Hand-over after the visit to the engine builder.

They need a cam follower assembly for each cylinder of a large in-line diesel. It sits low in the block: two levers work the valves, and one between them works the unit injector. Each lever follows its cam with a roller and lifts a push rod. They want 24,000 sets a year. Long life comes before price, but it isn't a premium product.

Fixed by the engine, with the levers at rest ("up" is along the push rods, "out" is from the pivot axis):
- Two M12 flange bolts, parallel to the push rods, at 155 mm centres. Heads are 13 mm high; the pads lie 6.5 mm below the pivot axis.
- Injector cam midway between the bolts, 40 mm wide. Valve cams 43.6 mm to either side, 18 mm wide. All are ground for 38 mm rollers and have a radius of at least 25 mm at peak load.
- Roller centres 28 mm below the pivot axis, 65 mm out (valves) and 59.5 mm out (injector).
- Push rod balls of 15.88 mm, centres 18.7 mm up, 68 mm out (valves) and 62 mm out (injector).
- Oil at 3 to 5 bar comes up one bolt hole.

Targets:
- Peak push rod load is 5 kN per valve lever and 15 kN on the injector lever, with the cam pushing within 5 degrees of the rod's line. Nothing may yield at 1.5 times that.
- The levers swing independently, 11 degrees (valves) and 13 degrees (injector) up from rest.
- Total end float is 0.2 to 0.8 mm.
- Oil reaches every roller and push rod ball.
- Cold starts at -30 °C; oil up to 120 °C.
- Pivot and camshaft may be 0.5 mrad out of parallel.
- An oil pipe crosses 25 mm above the pivot axis at each bolt; heads must stay below it.
- At most 3.2 kg, since the fitter holds the set in one hand while starting the bolts.
- It arrives as one unit that stays together when handled.

**Design reasoning**

## Where the force goes

Each roller sits almost under its push rod, so the force runs straight up through the lever's head. The arm mainly guides it.

The rollers' worst case is at rest, with the cam's push leaning 5° toward the pivot:

- Injector roller: 15 kN × 62 / (59.5 cos 5° − 28 sin 5°) = 16.4 kN.
- Valve roller: 5.5 kN by the same sum, with 0.65 kN at the pivot.

The injector's pivot is loaded most at full lift, with the push leaning outward. The roller then carries 15 kN × 56.2 / (64.3 cos 5° + 13.9 sin 5°) = 12.9 kN, and the pivot takes the remainder, 2.4 kN.

So the head, pin and roller need the strength, and the pivot is lightly loaded.

## Choices that set the layout

| Question | Taken | Weighed | Why it loses |
|---|---|---|---|
| Holding the set | Bolts through flattened shaft ends; heads reach 6.5 + 13 = 19.5 mm | Ends left round on top, with 3 mm saddle washers | 12.5 + 3 + 13 = 28.5 mm hits the oil pipe |
| | | Cast cradle carrying the shaft | A 170 × 20 × 25 mm tie bar adds 0.6 kg, making 3.3 kg |
| Pivot bearing | Iron hub directly on a hardened shaft | Pressed bushes | 2.4 kN / (25 × 52 mm) = 1.8 MPa doesn't need them |
| Roller bearing | Plain bronze pin | 3 mm needles | The injector roller's wall falls from 8.9 to 6 mm, and a set gains about 60 loose needles |
| Lever | Ductile iron casting | Steel forging | The stresses don't call for steel, and a steel hub on a steel shaft would want a bush |

## One shaft, either way round

The bolt sets the shaft's diameter. A 14 mm hole through 13 mm flats leaves 3.7 mm of steel on each side at the flat's face, before the countersink. A 20 mm shaft would leave 0.6 mm. Bending is mild: with all three pivot loads at once, 115 N m over 1.51 cm³ gives 76 MPa.

The hubs are 29, 58 and 29 mm wide and run face to face, which puts the levers over their cams without spacers. A DIN 471 ring at each end keeps the set together. The outer faces of the ring grooves are 118.84 mm apart, which leaves 118.84 − 2 × 1.2 − 116 = 0.44 mm of end float. That distance and each hub's width must be held to ±0.05 mm, which the model doesn't specify yet, and a ring may be 0.06 mm thin, so the float stays between 0.24 and 0.76 mm. Grooves 0.16 mm further apart would let it reach 0.92 mm. Flats and oil ports are symmetric, so the shaft can't be fitted wrongly.

## Rollers that tolerate a tilted camshaft

The rollers are 14 and 35 mm wide, narrower than their cams. The cheeks stop 6 and 4 mm short of the treads, clear of the wider lobes.

Evenly loaded, the injector tread carries 482 N/mm. On radii of 19 and 25 mm that gives √(482 × 113,000 / (π × 10.8)) = 1.27 GPa; the valve tread sees 1.18 GPa.

A straight tread would concentrate the load at one edge when tilted, so the treads are crowned by 0.015 and 0.02 mm. The injector's crown radius is 17.5² / (2 × 0.02) = 7,660 mm, so 0.5 mrad moves the contact only 3.8 mm from the middle. The crown raises the peak to an estimated 1.5 GPa (valve) and 1.6 GPa (injector), still to be tested.

## Pins that must not turn

The pins are 16 and 20 mm. Rollers press on them with 26 and 24 MPa. The injector pin bends most: 8.2 kN × 12.9 mm over 0.73 cm³, oil trough deducted, is about 145 MPa.

Only the press fit stops a pin turning, and bronze shrinks more than iron in the cold. The pins are therefore ground to h5, for 0.011 to 0.030 mm (valve) and 0.018 to 0.040 mm (injector) of interference. A dry start at a friction of 0.2 drags with 0.2 × 5.5 kN × 8 mm = 9 N m and 0.2 × 16.4 kN × 10 mm = 33 N m. The loosest fits should hold an estimated 16 and 45 N m at -30 °C, to be tested.

## The bridge over the fork

Between the socket seat and the fork's roof lie 15 mm of iron. In the injector lever, 7.5 kN × 18 mm over about 1.34 cm³, with the oil ways deducted, gives 100 MPa.

## Getting oil to six places

Oil enters the shaft's 7.8 mm bore at a bolt hole. The front port at each pivot opens into a pocket in the lever's bore, which joins it to the lever's oil ways over the whole swing. A 7 mm gallery leads along the arm to a well under the socket. From there oil rises through the socket to the ball. A low cross branch and a feed down one cheek take it to a trough on top of the pin.

The gallery is drilled from the back of the hub and passes 6 mm below the pivot axis, so the shaft covers its entry and the rear port stays clear of it. Gallery and branch meet only in the well, where a deburring tool reaches them through the open seat.

Steel balls close the mouths that would leak: one in each valve lever, two in the injector lever.

## Materials and processes at 24,000 sets

| Piece | Material | Process | What it asks of the shape |
|---|---|---|---|
| Levers | Ductile iron | Sand cast, milled, bored, drilled, honed | Parting through the pivot, 1.5° draft, 2.5 mm stock on machined sides |
| Shaft | C45 | Turned, milled, drilled from both ends, induction hardened, ground | A straight bore; grinding stock |
| Rollers | 100Cr6 | Turned from tube, hardened, ground | Even wall, chamfers |
| Pins | Phosphor bronze | Turned from drawn bar, milled, drilled, finished to size | Lead-in chamfers |
| Sockets | 16MnCr5 | Cold formed, drilled, case hardened, ground | No undercut, a solid floor |

Bought parts are two retaining rings 25 × 1.2, two cup plugs 9 × 2 and four 4 mm balls.

## Order of assembly

1. Deburr and wash the levers; drive in the balls and press in the sockets.
2. Hold each roller in its fork and press its pin flush, with the end dot toward the cam.
3. Press the cup plugs into the shaft and leak test it.
4. Fit one ring, slide on valve, injector and valve levers, and fit the second ring.
5. Check float, spin and oil flow.

## Check against the brief

| Target | Verdict |
|---|---|
| No yielding at 1.5 × load | Missed locally. The bridge reaches 150 MPa and the injector pin 217 MPa, nominally below yield; the peaks at their oil holes have still to be worked out, for named grades of iron and bronze. The tightest pin fits put about 200 MPa (valve) and 230 MPa (injector) of hoop stress in the cheeks, and the feed's mouth roughly triples it, so the iron sets slightly there. Before release the pins need a lighter press, worked out for 120 °C, where the bronze presses hardest, and a positive stop against turning and sliding out |
| Independent swing of 11° and 13° | Met: heads pass 3.5 mm apart even with the hubs touching, and the front ports stay in their pockets to about 34° |
| End float 0.2 to 0.8 mm | Met once the ±0.05 mm is specified: 0.44 mm nominal, 0.24 to 0.76 mm with every tolerance at its worst. Measured on each set |
| Oil to rollers and balls | Connected; the narrowest place is 1 mm round the bolt, 1.5 mm in the levers (the pocket's depth) and 1.8 mm in the sockets; flow to be tested |
| -30 to 120 °C | Open: heat adds to the cheeks' overstress, so the pins must change first. Then to be tested, above all the pins' grip |
| 0.5 mrad out of parallel | To be tested |
| Under the oil pipe, 25 mm | Met: 19.5 mm |
| 3.2 kg | Met: 2.7 kg, of which levers 1.5, shaft 0.5, rollers 0.4 and pins 0.25 |
| Stays together | Levers met: a ring at each end holds them on the shaft. Pins open until their lighter press and stop are drawn |
| Long life | Not shown: fatigue at the oil holes has to be worked out, and wear of pins, hubs and cups tested |
| Price | Not costed |

The model doesn't yet have the changes that the pins need before release: it still has the heavier press, and it lacks the positive stop.

Three trade-offs remain:

- The balls are pressed, not staked, because our shop doesn't stake iron. Each sits on a step, with its centre at least 3 mm deep. Oil pushes with 0.5 MPa × 12 mm² = 6 N, against an estimated 300 N to move one, to be tested.
- A manganese silicon bronze would wear longer than phosphor bronze, but we don't stock it. As life comes before price, this stays open: if phosphor bronze wears too fast on test, the other must be bought in.
- The cups depend on their hardened case, so its hardness must be checked on finished pieces.

design.py (build123d, millimetres) builds the pieces and their assembly, and ends with product, the parts list, where each made piece names the folder of its shop programs. Its other words: bodies: what moves as one, the first standing still; joins: how the copies of a body hold; joints: a tree, each at 0 in the pose drawn; flexible: thin and springy; order: each copy with the way it comes from, and how far; show: about six seconds of the product at work; stands: false if it is held, hung or bolted down; mounted: what a wall, door or bench holds; part_of: the larger machine; yearly: how many are made in a year; spec: the ratings, loads, sizes and flows of such a product; tolerances: datums, sizes and fits that matter, by piece.

FILE: design.py
"""Cam follower lever assembly for one cylinder of a large diesel engine."""
from collections import namedtuple
from math import radians, sqrt, tan

from build123d import *


# Fits
PIVOT_PLAY, ROLLER_PLAY, SOCKET_PRESS = 0.04, 0.09, 0.04  # on the diameter, largest shaft in smallest hole
SIDE_PLAY = 0.4  # of a roller in its fork
HUB_GAP, RING_GAP = 0.1, 0.02  # between the hubs, and from the outer hubs to the ring grooves
CHAMFER = 0.5

# Shaft
PIVOT_D, SHAFT_L = 25, 176
SHAFT_D = PIVOT_D - PIVOT_PLAY
FLAT_L, FLAT_T, FLAT_FILLET, END_CHAMFER = 26.5, 13, 1, 1
BOLT_D, BOLT_PITCH, BOLT_CSK = 14, 155, 16  # for M12 flange bolts, whose heads also seal the oil in
OIL_BORE_D = 7.8  # runs from end to end
PLUG_D, PLUG_H, PLUG_T, PLUG_PRESS = 9, 2, 0.5, 0.08  # shallow cup plug 9 x 2
PLUG_SEAT = PLUG_H + CHAMFER  # its shoulder lies in the wall outside the bolt hole
PORT_D, PORT_CSK = 3, 4  # right through at each pivot, so that the shaft oils any way round
GROOVE_D, GROOVE_W = 23.9, 1.3  # for DIN 471 25 x 1.2
RING_T, RING_BACK, RING_LUG, RING_TURN = 1.2, 3, 4.4, 105

# Levers: x runs from the pivot along the arm, y along the shaft, z up the push rod; the mould parts at z = 0
Lever = namedtuple("Lever", "hub_w web_w head_w web_top length socket_x boss_r wall_draft root_r "
                            "pin_x pin_d pin_press cheek_r roller_w crown slot_x slot_r feed_y")
VALVE = Lever(hub_w=29, web_w=26.5, head_w=29, web_top=3, length=84, socket_x=68, boss_r=14.5, wall_draft=4, root_r=6,
              pin_x=65, pin_d=16, pin_press=0.03, cheek_r=13, roller_w=14, crown=0.015, slot_x=40, slot_r=6.5, feed_y=10.6)  # pin, fork and roller
INJECTOR = Lever(hub_w=58, web_w=49, head_w=51, web_top=7, length=80, socket_x=62, boss_r=17, wall_draft=8, root_r=2.5,
                 pin_x=59.5, pin_d=20, pin_press=0.04, cheek_r=15, roller_w=35, crown=0.02, slot_x=35, slot_r=8.5, feed_y=21.5)  # pin, fork and roller
HUB_R, TOP, RIB_TOP, RIB_W = 18, 16, 13.5, 14
UNDER, PIN_DROP, SLOT_ROOF = 10.5, 28, 8  # below the pivot
SLOT_FILLET, ROLLER_D = 1, 38
DRAFT, STOCK, BLEND, FILLET, CAST_EDGE, SEAM = 1.5, 2.5, 6, 3, 0.8, 0.4
OVERSIZE = 36  # half width of a lever before it is trimmed to its plan
# Valve lever: the rib's flares, the relief of the hub's ends, and the x at which its plan narrows and widens
HOLLOW_X, HUB_FLARE, BOSS_FLARE, HUB_RELIEF = 16, 7.5, 12, 2
RELIEF_X, SWELL_X, NOSE_X = (-11, 1), (48, 58), (75, 79)
LOBE_R, LOBE_Y, BOSS_FLAT = 4, 10.5, 12.5  # the socket boss has a lobe on one side and a flat at the nose
# Injector lever: the band across its head, the web's fall from the hub, and the x at which its plan narrows and widens
BAND_W, BAND_FLARE, SHOULDER_Z = 18, 4, 1
RAMP_Z, RAMP_X, RAMP_R = 11.5, 33, 40
WAIST_X, WAIST_R, HEAD_X = (16.5, 23.5), 10, (38, 44)

# Oil ways in levers and pins
GALLERY_D, GALLERY_DROP, GALLERY_ANGLE = 7, 6, 6.5  # it passes under the pivot's axis, so that its entry misses the rear port
POCKET_D, POCKET_W, POCKET_DEPTH = 20, 5, 1.5  # in the pivot bore; it joins the front port to the gallery over the whole swing
WELL_D, WELL_AHEAD, GALLERY_SHORT = 7, 0.5, 3  # from the pin; gallery and branch open only into the well, and are deburred through it
BRANCH_D, BRANCH_Z, FEED_D, OVERLAP = 3.8, -4, 3.5, 1.5  # the branch lies low, so that its crossing with the feed is deburred from the pin hole
PIN_OIL_D, TROUGH_W, PIN_LEAD, MARK_DEPTH = 2.5, 4, 0.5, 0.5
INLET_W, INLET_DEPTH, INLET_FILLET = 3, 2.5, 0.5

# Ball plugs, sized for the long branch's drill. The shop can't stake iron, so each is driven deep on to a step
BALL_D, BALL_SEAT_D, BALL_SEAT, BALL_LEAD = 4, 3.93, 4, 0.2

# Socket, for a 5/8 inch push rod ball
SOCKET_D, SOCKET_H, CUP_R, CUP_MOUTH, CUP_HOLE = 18, 9, 7.97, 15, 1.8
RELIEF_D, RELIEF_ANGLE = 3.4, 120  # round the oil hole, so that the ball bears only where the cup is ground
CUP_Z = SOCKET_H + sqrt(CUP_R**2 - (CUP_MOUTH / 2) ** 2)
RELIEF_Z = CUP_Z - sqrt(CUP_R**2 - (RELIEF_D / 2) ** 2)

# Assembly
VALVE_X = (INJECTOR.hub_w + VALVE.hub_w) / 2 + HUB_GAP
GROOVE_X = VALVE_X + VALVE.hub_w / 2 + RING_GAP
SHAFT_Z = VALVE.length
INJECTOR_POSE = 10
VALVE_SWING, INJECTOR_SWING = 11, 13  # set by the cams
ROD_LOAD = {VALVE: 5000, INJECTOR: 15000}  # newtons

ON_FLOOR = (Align.CENTER, Align.CENTER, Align.MIN)
OUTWARD = (Align.MIN, Align.CENTER, Align.MIN)


def rounded(*corners):
    """A face through the corners (u, v), or (u, v, radius)."""
    with BuildSketch() as face:
        with BuildLine():
            Polyline(*[corner[:2] for corner in corners], close=True)
        make_face()
        for u, v, radius in (corner for corner in corners if len(corner) == 3):
            fillet(face.vertices().sort_by_distance((u, v))[0], radius)
    return face.sketch


def symmetric(*corners):
    """A rounded face from the corners on one side of the u axis."""
    return rounded(*[(u, -v, *radius) for u, v, *radius in corners], *corners[::-1])


def leaning(plan, way, angle):
    """A plan raised (way 1) or sunk (-1) from z = 0, its walls leaning in by the angle."""
    block = Solid.extrude(plan.face(), (0, 0, way * 2 * PIN_DROP))
    return block.draft(block.faces().filter_by(Plane.XY, reverse=True), Plane((0, 0, 0), z_dir=(0, 0, way)), angle)


def drafted(plan):
    """The room inside a plan, with draft both ways from the parting."""
    return leaning(plan, 1, DRAFT) + leaning(plan, -1, DRAFT)


def drilling(at, along, d, depth):
    """What a twist drill takes out, from its approach to its point."""
    with BuildPart() as hole:
        with BuildSketch(Plane.XZ):
            add(rounded((0, -1), (d / 2, -1), (d / 2, depth), (0, depth + d / 2 / tan(radians(59)))))
        revolve(axis=Axis.Z)
    return Plane(at, z_dir=along).location * hole.part


def oil_ways(lever):
    """Mouth, direction, diameter and depth of the gallery, the well under the socket, the cross branch and the pin's feed."""
    mouth, slope = (Vector(v).rotate(Axis.Y, -GALLERY_ANGLE) for v in ((-HUB_R, 0, -GALLERY_DROP), (1, 0, 0)))
    floor, tip, side = TOP - SOCKET_H, PIN_DROP + lever.cheek_r, lever.head_w / 2
    if lever is VALVE:  # drilled up through the cheek's tip; the pin covers that entry, as the shaft covers the gallery's
        feed = ((lever.pin_x, lever.feed_y, -tip), (0, 0, 1), FEED_D, tip + BRANCH_Z)
    else:
        feed = ((lever.pin_x, lever.feed_y, TOP), (0, 0, -1), FEED_D, TOP + PIN_DROP - lever.pin_d / 2 + OVERLAP)
    return {"gallery": (mouth, slope, GALLERY_D, HUB_R + lever.pin_x - GALLERY_SHORT),
            "well": ((lever.pin_x + WELL_AHEAD, 0, floor), (0, 0, -1), WELL_D, floor - BRANCH_Z),
            "branch": ((lever.pin_x, -side, BRANCH_Z), (0, 1, 0), BRANCH_D, side + lever.feed_y - OVERLAP),
            "feed": feed}


def plugged(lever):
    """The oil ways whose mouths a ball closes."""
    return [oil_ways(lever)[name] for name in (["branch"] if lever is VALVE else ["branch", "feed"])]


def slot_w(lever):
    return lever.roller_w + SIDE_PLAY


def underside(lever):
    """Side view of the hub, the web below the parting, and the fork."""
    front, back, end = lever.pin_x - lever.cheek_r, lever.pin_x + lever.cheek_r, lever.length + BLEND
    with BuildSketch() as side:
        add(rounded((0, 0), (0, -UNDER), (front - 1, -UNDER, BLEND), (front, -PIN_DROP), (back, -PIN_DROP),
                    (back + 1, -UNDER, FILLET), (end, 2 - UNDER), (end, 0)))
        with Locations((lever.pin_x, -PIN_DROP)):
            Circle(lever.cheek_r)
        Circle(HUB_R)
        add(symmetric((-HUB_R - SEAM, 0.2), (-HUB_R + SEAM, 3)))  # parting seam
        fillet(side.vertices().sort_by_distance((HUB_R, -UNDER))[0], BLEND)
    return side.sketch


def inner_edges(edges, low, high):
    """The edges between two heights that don't lie on the rim of an untrimmed lever."""
    edges = edges.filter_by_position(Axis.Z, low - 0.1, high + 0.1).filter_by_position(Axis.Y, 1 - OVERSIZE, OVERSIZE - 1)
    return edges.filter_by_position(Axis.X, HUB_R / 2 + 1, VALVE.length + 2)


def valve_casting():
    v = VALVE
    web, pad = v.web_w / 2, v.hub_w / 2 + STOCK
    with BuildPart() as casting:
        # Rib, flared into the hub and the socket boss, on the web
        with BuildSketch() as rib:
            add(symmetric((-HUB_R, 2 * OVERSIZE), (HOLLOW_X, 2 * OVERSIZE), (HOLLOW_X, RIB_W / 2, HUB_FLARE), (v.socket_x, RIB_W / 2)))
            with Locations((v.socket_x, 0)):
                Circle(v.boss_r)
            fillet(rib.vertices().filter_by_position(Axis.X, v.socket_x / 2, v.socket_x), BOSS_FLARE)
        extrude(amount=TOP + 1, taper=v.wall_draft)
        Box(3 * v.length, 2 * OVERSIZE, v.web_top, align=ON_FLOOR)
        Box(2 * v.length, 2 * OVERSIZE, 2 * TOP, align=OUTWARD, mode=Mode.INTERSECT)
        fillet(inner_edges(casting.edges(), v.web_top, v.web_top), v.root_r)
        # The boss stands above the rib
        rim, rise = v.boss_r - 1.9, TOP - RIB_TOP
        with BuildSketch(Plane.XZ.shift_origin((v.socket_x, 0, 0))):
            add(rounded((0, TOP), (rim, TOP, 1), (rim + rise, RIB_TOP, rise), (v.length, RIB_TOP), (v.length, 2 * TOP), (0, 2 * TOP)))
        revolve(axis=Axis((v.socket_x, 0, 0), (0, 0, 1)), mode=Mode.SUBTRACT)
        fillet(inner_edges(casting.edges().filter_by(Axis.X), RIB_TOP, RIB_TOP), CAST_EDGE)
        with BuildSketch(Plane.XZ):
            add(rounded((v.length, v.web_top), (v.length, TOP + 1), (v.socket_x + BOSS_FLAT, TOP + 1), (v.socket_x + BOSS_FLAT, TOP)))
        extrude(amount=OVERSIZE, both=True, mode=Mode.SUBTRACT)
        with Locations((v.socket_x, LOBE_Y, 0)):
            lobe = Cone(LOBE_R + 1, LOBE_R, TOP, align=ON_FLOOR, mode=Mode.PRIVATE)
        add(lobe.fillet(FILLET / 2, [lobe.edges().sort_by(Axis.Z)[-1]]))
        # Hub and fork
        with BuildSketch(Plane.XZ):
            add(underside(v))
        extrude(amount=OVERSIZE, both=True)
        fillet(inner_edges(casting.edges(Select.NEW), RIB_TOP, RIB_TOP), BLEND)
        # Plan, with pads for the hub faces and the cheeks
        plan = symmetric((-HUB_R - 2, pad), (RELIEF_X[0], pad, FILLET), (RELIEF_X[1], web, BLEND), (SWELL_X[0], web, 20),
                         (SWELL_X[1], pad, BLEND), (NOSE_X[0], pad, FILLET), (NOSE_X[1], web, 2), (v.length, web, FILLET))
        add(drafted(plan), mode=Mode.INTERSECT)
        # Bevelled ends of the hub
        with BuildSketch():
            add(symmetric((0, pad + 1), (HUB_R - HUB_RELIEF - STOCK - 1, pad + 1), (HUB_R, v.hub_w / 2 - HUB_RELIEF)))
        add(revolve(axis=Axis.Y, mode=Mode.PRIVATE) & drafted(symmetric((-2 * HUB_R, pad), (2 * HUB_R, pad))))
    return casting.part


def injector_casting():
    v = INJECTOR
    web, pad, hub_pad, far = v.web_w / 2, v.head_w / 2 + STOCK, v.hub_w / 2 + STOCK, 2 * v.length
    with BuildPart() as casting:
        # Rib, socket boss and cross band, on a web that falls from the hub
        with BuildSketch(Plane.XY.offset(v.web_top - 1)) as rib:
            add(symmetric((0, RIB_W), (HUB_R + 2, RIB_W / 2, 20), (v.socket_x, RIB_W / 2)))
            with Locations((v.socket_x, 0)):
                Circle(v.boss_r)
                Rectangle(BAND_W, 3 * OVERSIZE)
            fillet(rib.vertices().filter_by_position(Axis.X, v.socket_x / 2, far).filter_by_position(Axis.Y, -web, web), BAND_FLARE)
        extrude(amount=TOP - v.web_top + 2, taper=v.wall_draft)
        with BuildSketch(Plane.XZ):
            add(rounded((0, 0), (far, 0), (far, v.web_top), (RAMP_X, v.web_top, RAMP_R), (0, RAMP_Z)))
        extrude(amount=OVERSIZE, both=True)
        with Locations((HUB_R / 2, 0, 0)):
            Box(v.length, 2 * OVERSIZE, 2 * TOP, align=OUTWARD, mode=Mode.INTERSECT)
        fillet(inner_edges(casting.edges(), v.web_top, RIB_TOP - 1), v.root_r)
        # The boss stands above the rib
        rise = TOP - RIB_TOP
        rim = v.socket_x - v.boss_r + rise
        with BuildSketch(Plane.XZ):
            add(rounded((0, RIB_TOP), (rim - FILLET, RIB_TOP, rise), (rim, TOP, 1.5), (far, TOP), (far, 2 * TOP), (0, 2 * TOP)))
        extrude(amount=OVERSIZE, both=True, mode=Mode.SUBTRACT)
        fillet(inner_edges(casting.edges().filter_by(Axis.Y), TOP, TOP).filter_by_position(Axis.X, rim + FILLET, far), CAST_EDGE)
        # Hub and fork, with the gap cast in
        with BuildSketch(Plane.XZ):
            add(underside(v))
        extrude(amount=OVERSIZE, both=True)
        fillet(inner_edges(casting.edges(Select.NEW), v.web_top, TOP), FILLET / 2)
        with BuildSketch(Plane.YZ.offset(v.slot_x)):
            gap = slot_w(v) / 2 - STOCK
            add(rounded((-gap, -UNDER, FILLET), (-gap - 1.5, -2 * PIN_DROP), (gap + 1.5, -2 * PIN_DROP), (gap, -UNDER, FILLET)))
        extrude(amount=v.length, mode=Mode.SUBTRACT)
        # Shoulders along the web, before and behind the band
        edge, before, behind = web - 0.3, v.socket_x - BAND_W / 2 - 1.5, v.socket_x + BAND_W / 2 + 1.5
        for outline in (rounded((WAIST_X[1] + edge - OVERSIZE, OVERSIZE), (WAIST_X[1], edge, WAIST_R), (before, edge, FILLET), (before, OVERSIZE)),
                        rounded((behind, OVERSIZE), (behind, edge, FILLET), (far, edge), (far, OVERSIZE))):
            hollow = leaning(outline, 1, -v.wall_draft).moved(Pos(0, 0, SHOULDER_Z))
            hollow = hollow.fillet(v.root_r, inner_edges(hollow.edges(), SHOULDER_Z, SHOULDER_Z))
            add([hollow, hollow.mirror(Plane.XZ)], mode=Mode.SUBTRACT)
        # Plan, with pads for the hub faces and the cheeks
        plan = symmetric((-HUB_R - 2, hub_pad), (WAIST_X[0], hub_pad, 2), (WAIST_X[1], web, WAIST_R),
                         (HEAD_X[0], web, BLEND), (HEAD_X[1], pad, FILLET), (v.length, pad, 1))
        add(drafted(plan), mode=Mode.INTERSECT)
    return casting.part


def machined(casting, lever):
    with BuildPart() as body:
        add(casting)
        # Hub faces and cheeks
        with BuildSketch():
            Rectangle(2 * lever.slot_x, lever.hub_w)
            Rectangle(3 * lever.length, lever.head_w)
        extrude(amount=2 * PIN_DROP, both=True, mode=Mode.INTERSECT)
        # Fork
        with BuildSketch(Plane.XY.offset(-SLOT_ROOF)):
            add(symmetric((lever.slot_x, slot_w(lever) / 2, lever.slot_r), (lever.length + 10, slot_w(lever) / 2)))
        slot = extrude(amount=2 * PIN_DROP, dir=(0, 0, -1), mode=Mode.PRIVATE)
        add(slot.fillet(SLOT_FILLET, slot.edges().group_by(Axis.Z)[-1]), mode=Mode.SUBTRACT)
        # Pivot, pin holes and socket seat
        for side in (1, -1):
            with Locations(Plane((0, side * lever.hub_w / 2, 0), z_dir=(0, side, 0))):
                CounterSinkHole(PIVOT_D / 2, PIVOT_D / 2 + CHAMFER, lever.hub_w, 90)
            with Locations(Plane((lever.pin_x, side * lever.head_w / 2, -PIN_DROP), z_dir=(0, side, 0))):
                CounterSinkHole(lever.pin_d / 2, lever.pin_d / 2 + CHAMFER, lever.head_w / 2, 90)
        with Locations((lever.socket_x, 0, TOP)):
            CounterSinkHole(SOCKET_D / 2, SOCKET_D / 2 + CHAMFER, SOCKET_H, 90)
        # Oil ways
        with Locations(((PIVOT_D - POCKET_D) / 2 + POCKET_DEPTH, 0, 0)):
            Cylinder(POCKET_D / 2, POCKET_W, rotation=(90, 0, 0), mode=Mode.SUBTRACT)
        for way in oil_ways(lever).values():
            add(drilling(*way), mode=Mode.SUBTRACT)
        for at, along, *_ in plugged(lever):
            with Locations(Plane(at, z_dir=-Vector(along))):
                CounterSinkHole(BALL_SEAT_D / 2, BALL_SEAT_D / 2 + BALL_LEAD, BALL_SEAT, 90)
    return body.part


def make_valve_lever():
    return machined(valve_casting(), VALVE)


def make_injector_lever():
    return machined(injector_casting(), INJECTOR)


def shaft_ports():
    """Mouth, direction, diameter and depth of the two holes at each pivot, midway between the flats."""
    return [((x, 0, side * SHAFT_D / 2), (0, 0, -side), PORT_D, SHAFT_D / 2 - 1) for x in (-VALVE_X, 0, VALVE_X) for side in (1, -1)]


def make_shaft():
    with BuildPart() as shaft:
        Cylinder(SHAFT_D / 2, SHAFT_L, rotation=(0, 90, 0))
        chamfer(shaft.edges().filter_by(GeomType.CIRCLE), END_CHAMFER)
        with BuildSketch():
            with GridLocations(2 * GROOVE_X + GROOVE_W, 0, 2, 1), Locations((0, GROOVE_D / 2 + 1)):
                Rectangle(GROOVE_W, 2)
        revolve(axis=Axis.X, mode=Mode.SUBTRACT)
        with BuildSketch():
            with GridLocations(SHAFT_L, FLAT_T + PIVOT_D, 2, 2):
                RectangleRounded(2 * FLAT_L, PIVOT_D, FLAT_FILLET)
        extrude(amount=PIVOT_D, both=True, mode=Mode.SUBTRACT)
        for side in (1, -1):
            with Locations(Plane((0, side * FLAT_T / 2, 0), x_dir=(1, 0, 0), z_dir=(0, side, 0))), GridLocations(BOLT_PITCH, 0, 2, 1):
                CounterSinkHole(BOLT_D / 2, BOLT_CSK / 2, FLAT_T, 90)
            with Locations(Plane((side * SHAFT_L / 2, 0, 0), z_dir=(side, 0, 0))):
                CounterSinkHole(PLUG_D / 2, PLUG_D / 2 + CHAMFER, PLUG_SEAT, 90)
        for at, along, d, depth in shaft_ports():
            with Locations(Plane(at, z_dir=-Vector(along))):
                CounterSinkHole(d / 2, PORT_CSK / 2, depth, 90)
        with BuildSketch(Plane.YZ):
            Circle(OIL_BORE_D / 2)
        extrude(amount=SHAFT_L / 2, both=True, mode=Mode.SUBTRACT)
    return shaft.part


def roller_bore(lever):
    return lever.pin_d + lever.pin_press + ROLLER_PLAY


def tread(lever):
    """The crown, which keeps the load off the roller's edges when shaft and camshaft are a little askew."""
    edge, half = ROLLER_D / 2 - lever.crown, lever.roller_w / 2
    return Edge.make_three_point_arc((edge, -half), (ROLLER_D / 2, 0), (edge, half))


def roller(lever):
    crown, bore, half = tread(lever), roller_bore(lever) / 2, lever.roller_w / 2
    with BuildPart() as body:
        with BuildSketch(Plane.XZ) as section:
            with BuildLine():
                add(crown)
                Polyline(crown @ 1, (bore, half), (bore, -half), crown @ 0)
            make_face()
            chamfer(section.vertices(), CHAMFER)
        revolve(axis=Axis.Z)
    return body.part


def make_valve_roller():
    return roller(VALVE)


def make_injector_roller():
    return roller(INJECTOR)


def trough_end(lever):
    return lever.feed_y - lever.pin_d / 2


def pin_holes(lever):
    """At both ends, so that either may go in first: the inlet, the slanted hole from the trough, and a dot that faces the cam."""
    r = lever.pin_d / 2
    return [hole for end in (1, -1) for hole in (((r, 0, end * lever.feed_y), (-1, 0, 0), PIN_OIL_D, r + 1),
                                                 ((r, 0, end * trough_end(lever)), (-1, 0, end), PIN_OIL_D, round(r * sqrt(2))),
                                                 ((-r / 2, 0, end * lever.head_w / 2), (0, 0, -end), PIN_OIL_D, MARK_DEPTH))]


def pin(lever):
    with BuildPart() as body:
        Cylinder((lever.pin_d + lever.pin_press) / 2, lever.head_w)
        for end in (0, -1):
            face = body.faces().sort_by(Axis.Z)[end]
            chamfer(face.edges(), PIN_LEAD / 2, PIN_LEAD, reference=face)
        # Oil trough, on the side away from the load
        with BuildSketch(Plane.YZ.offset(lever.pin_d / 2)):
            SlotCenterToCenter(2 * trough_end(lever), TROUGH_W, rotation=90)
            split(bisect_by=Plane.YZ)
        revolve(axis=Axis((lever.pin_d / 2, 0, 0), (0, 0, 1)), mode=Mode.SUBTRACT)
        # A slot across each inlet takes the cheek's feed even if the pin is turned by 40 degrees
        with BuildSketch(Plane.XZ):
            with Locations((lever.pin_d / 2, 0)), GridLocations(0, 2 * lever.feed_y, 1, 2):
                RectangleRounded(2 * INLET_DEPTH, INLET_W, INLET_FILLET)
        extrude(amount=lever.pin_d, both=True, mode=Mode.SUBTRACT)
        for hole in pin_holes(lever):
            add(drilling(*hole), mode=Mode.SUBTRACT)
    return body.part


def make_valve_pin():
    return pin(VALVE)


def make_injector_pin():
    return pin(INJECTOR)


def make_socket():
    with BuildPart() as socket:
        Cylinder((SOCKET_D + SOCKET_PRESS) / 2, SOCKET_H, align=ON_FLOOR)
        rims = socket.edges().filter_by(GeomType.CIRCLE).sort_by(Axis.Z)
        fillet(rims[1], CHAMFER)
        chamfer(socket.edges().sort_by(Axis.Z)[0], CHAMFER)
        with Locations((0, 0, CUP_Z)):
            Sphere(CUP_R, mode=Mode.SUBTRACT)
        with Locations((0, 0, RELIEF_Z)):
            CounterSinkHole(CUP_HOLE / 2, RELIEF_D / 2, SOCKET_H, RELIEF_ANGLE)
    return socket.part

def make_retaining_ring():
    """DIN 471 25 x 1.2, as it sits in its groove; the gap points along x."""
    r, gap, lug_w, eye_d = GROOVE_D / 2, 2.5, 4.5, 2
    with BuildPart() as ring:
        with BuildSketch():
            with Locations((-0.7, 0)):
                Circle(r + RING_BACK - 0.7)
            with Locations((r + RING_LUG - 3.5, 0)):
                RectangleRounded(6.5, gap + 2 * lug_w, 2)
            Circle(r, mode=Mode.SUBTRACT)
            with Locations((r + RING_LUG / 2 - 0.5, 0)):
                Rectangle(2 * RING_LUG, gap, mode=Mode.SUBTRACT)
                with GridLocations(0, gap + lug_w, 1, 2):
                    Circle(eye_d / 2, mode=Mode.SUBTRACT)
        extrude(amount=RING_T / 2, both=True)
    return ring.part

def make_cup_plug():
    with BuildPart() as plug:
        Cylinder((PLUG_D + PLUG_PRESS) / 2, PLUG_H, align=ON_FLOOR)
        fillet(plug.edges().sort_by(Axis.Z)[0], 1.5 * PLUG_T)
        offset(amount=-PLUG_T, openings=plug.faces().sort_by(Axis.Z)[-1])
    return plug.part


def make_ball_plug():
    with BuildPart() as ball:
        Sphere(BALL_D / 2)
    return ball.part


def hung(x, lift=0):
    """Where a lever hangs on the shaft, with its socket toward -y."""
    return Pos(x, 0, SHAFT_Z) * Rot(-lift, 0, 0) * Plane((0, 0, 0), x_dir=(0, 0, -1), z_dir=(0, -1, 0)).location


def on_pin(lever, place):
    return place * Plane((lever.pin_x, 0, -PIN_DROP), x_dir=(0, 0, 1), z_dir=(0, 1, 0)).location


def in_seat(lever, place):
    return place * Pos(lever.socket_x, 0, TOP - SOCKET_H)


def on_shaft(x, turn=0):
    return Pos(x, 0, SHAFT_Z) * Rot(turn, 0, 0) * Rot(0, 90 if x > 0 else -90, 0)


LEVERS = {"left valve": (VALVE, hung(-VALVE_X)), "right valve": (VALVE, hung(VALVE_X)), "injector": (INJECTOR, hung(0, INJECTOR_POSE))}
BALLS = [(name, place * Plane(at, z_dir=along).location * Pos(0, 0, BALL_SEAT - sqrt(BALL_D**2 - d**2) / 2))
         for name, (lever, place) in LEVERS.items() for at, along, d, _ in plugged(lever)]

if __name__ == "__main__":
    left, right, middle = (place for _, place in LEVERS.values())
    valve_lever, valve_roller, valve_pin = make_valve_lever(), make_valve_roller(), make_valve_pin()
    socket, ring, cup_plug, ball = make_socket(), make_retaining_ring(), make_cup_plug(), make_ball_plug()
    assembly = Compound(children=[
        Pos(0, 0, SHAFT_Z) * make_shaft(),  # Shaft-1
        *[on_shaft(side * (SHAFT_L / 2 - PLUG_SEAT)) * cup_plug for side in (-1, 1)],  # Cup plug
        *[on_shaft(side * (GROOVE_X + GROOVE_W / 2), RING_TURN) * ring for side in (-1, 1)],  # Retaining ring
        *[place * valve_lever for place in (left, right)],  # Valve lever
        *[on_pin(VALVE, place) * valve_roller for place in (left, right)],  # Valve roller
        *[on_pin(VALVE, place) * valve_pin for place in (left, right)],  # Valve pin
        middle * make_injector_lever(),  # Injector lever-1
        on_pin(INJECTOR, middle) * make_injector_roller(),  # Injector roller-1
        on_pin(INJECTOR, middle) * make_injector_pin(),  # Injector pin-1
        *[in_seat(lever, place) * socket for lever, place in LEVERS.values()],  # Socket
        *[place * ball for _, place in BALLS],  # Ball plug
    ])


def way(place, local):
    """A direction of a placed piece, in the product's frame."""
    return list((place * Pos(local)).position - place.position)


bodies, joins, joints, order = {"shaft": ["Shaft-1"]}, [], [], []
for n, (name, (lever, place)) in enumerate(LEVERS.items(), 1):
    kind, copy = ("Valve", n) if lever is VALVE else ("Injector", 1)
    body, wheel, axle = (f"{kind} {piece}-{copy}" for piece in ("lever", "roller", "pin"))
    balls = {f"Ball plug-{k}": mouth for k, (owner, mouth) in enumerate(BALLS, 1) if owner == name}
    bodies |= {f"{name} lever": [body, axle, f"Socket-{n}", *balls], f"{name} roller": [wheel]}
    joins += [[part, body, "press"] for part in (axle, f"Socket-{n}", *balls)]
    # A lever has no stop of its own and turns all round. The engine's push rod holds it on its cam, which sets the swing
    joints += [{"name": f"{name} lift", "type": "hinge", "on": "shaft", "moves": f"{name} lever", "at": list(place.position),
                "axis": [-1, 0, 0], "holds_by": "load"},
               {"name": f"{name} spin", "type": "hinge", "on": f"{name} lever", "moves": f"{name} roller",
                "at": list(on_pin(lever, place).position), "axis": [1, 0, 0]}]
    order.append({"group": name, "steps": [
        {"put": [body]},
        *[{"put": [ball], "from": way(mouth, (0, 0, -1)), "travel": 10} for ball, mouth in balls.items()],
        {"put": [f"Socket-{n}"], "from": way(place, (0, 0, 1)), "travel": 2 * SOCKET_H},
        {"put": [wheel], "from": way(place, (0, 0, -1)), "travel": ROLLER_D},
        {"put": [axle], "from": [1, 0, 0], "travel": lever.head_w + 5}]})


def stroke(name, top, bottom, turn):
    """One cam lobe passes under a lever, while all three rollers spin."""
    return [{"move": {f"{name} lift": lift, **{f"{each} spin": angle for each in LEVERS}}, "seconds": 1}
            for lift, angle in ((top, turn - 180), (bottom, turn))]


product = {
    "name": "Cam follower lever assembly",
    "yearly": 24000,
    "part_of": "diesel engine",
    "stands": False,
    "mounted": ["Shaft-1"],
    "pieces": {
        "Shaft": {"folder": "shaft", "material": "steel C45", "finish": "bright steel"},
        "Valve lever": {"folder": "valve_lever", "material": "ductile iron", "finish": "cast iron"},
        "Injector lever": {"folder": "injector_lever", "material": "ductile iron", "finish": "cast iron"},
        "Valve roller": {"folder": "valve_roller", "material": "bearing steel 100Cr6", "finish": "polished steel"},
        "Injector roller": {"folder": "injector_roller", "material": "bearing steel 100Cr6", "finish": "polished steel"},
        "Valve pin": {"folder": "valve_pin", "material": "phosphor bronze", "finish": "bronze"},
        "Injector pin": {"folder": "injector_pin", "material": "phosphor bronze", "finish": "bronze"},
        "Socket": {"folder": "socket", "material": "case-hardening steel 16MnCr5", "finish": "polished steel"},
        "Retaining ring": {"bought": "retaining ring DIN 471 25 x 1.2", "material": "spring steel", "finish": "blackened steel", "flexible": True},
        "Cup plug": {"bought": f"shallow cup plug {PLUG_D} x {PLUG_H}", "material": "steel DC01", "finish": "zinc steel"},
        "Ball plug": {"bought": f"BALL {BALL_D}"},
    },
    # Only the press fit holds a pin, also at a cold start, when the bronze has shrunk more than the iron
    "tolerances": {name: {"features": [{"at": [0, 0, 0], "d": lever.pin_d + lever.pin_press, "size": "h5"}]}
                   for name, lever in (("Valve pin", VALVE), ("Injector pin", INJECTOR))},
    "bodies": bodies,
    "joins": [*joins, *[[f"Cup plug-{k}", "Shaft-1", "press"] for k in (1, 2)], *[[f"Retaining ring-{k}", "Shaft-1", "snap"] for k in (1, 2)]],
    "joints": joints,
    "order": [
        *order,
        {"put": ["Shaft-1"]},
        {"put": ["Cup plug-1"], "from": [-1, 0, 0], "travel": 10},
        {"put": ["Cup plug-2"], "from": [1, 0, 0], "travel": 10},
        {"put": ["Retaining ring-1"], "from": [-1, 0, 0], "travel": 35},
        *[{"put": [f"@{name}"], "from": [1, 0, 0], "travel": SHAFT_L} for name in ("left valve", "injector", "right valve")],
        {"put": ["Retaining ring-2"], "from": [1, 0, 0], "travel": 35},
    ],
    "spec": {
        "size": [SHAFT_L, None, VALVE.length + HUB_R + SEAM],
        "grams": 2700,
        "mates": [["Shaft-1", f"holes {BOLT_PITCH}"]],
        # Each push rod's load is carried by the engine's cam, through the roller, and not by the hinge
        "loads": [{"on": f"Socket-{n}", "newtons": ROD_LOAD[lever], "way": way(place, (0, 0, -1))} for n, (lever, place) in enumerate(LEVERS.values(), 1)],
        "flows": [{"of": "oil", "bar": 4, "in": [BOLT_PITCH / 2 - BOLT_D / 2 - 2, 0, SHAFT_Z], "bore": 1.5, "out": list(outlet.position)}
                  for lever, place in LEVERS.values()
                  for outlet in (in_seat(lever, place) * Pos(0, 0, 1), on_pin(lever, place) * Pos(lever.pin_d / 2 - 1, 0, 0))],
    },
    "show": [*stroke("injector", INJECTOR_SWING - INJECTOR_POSE, -INJECTOR_POSE, 360), *stroke("left valve", VALVE_SWING, 0, 720),
             *stroke("right valve", VALVE_SWING, 0, 1080), {"move": {"injector lift": 0}, "seconds": 0.7}],
}
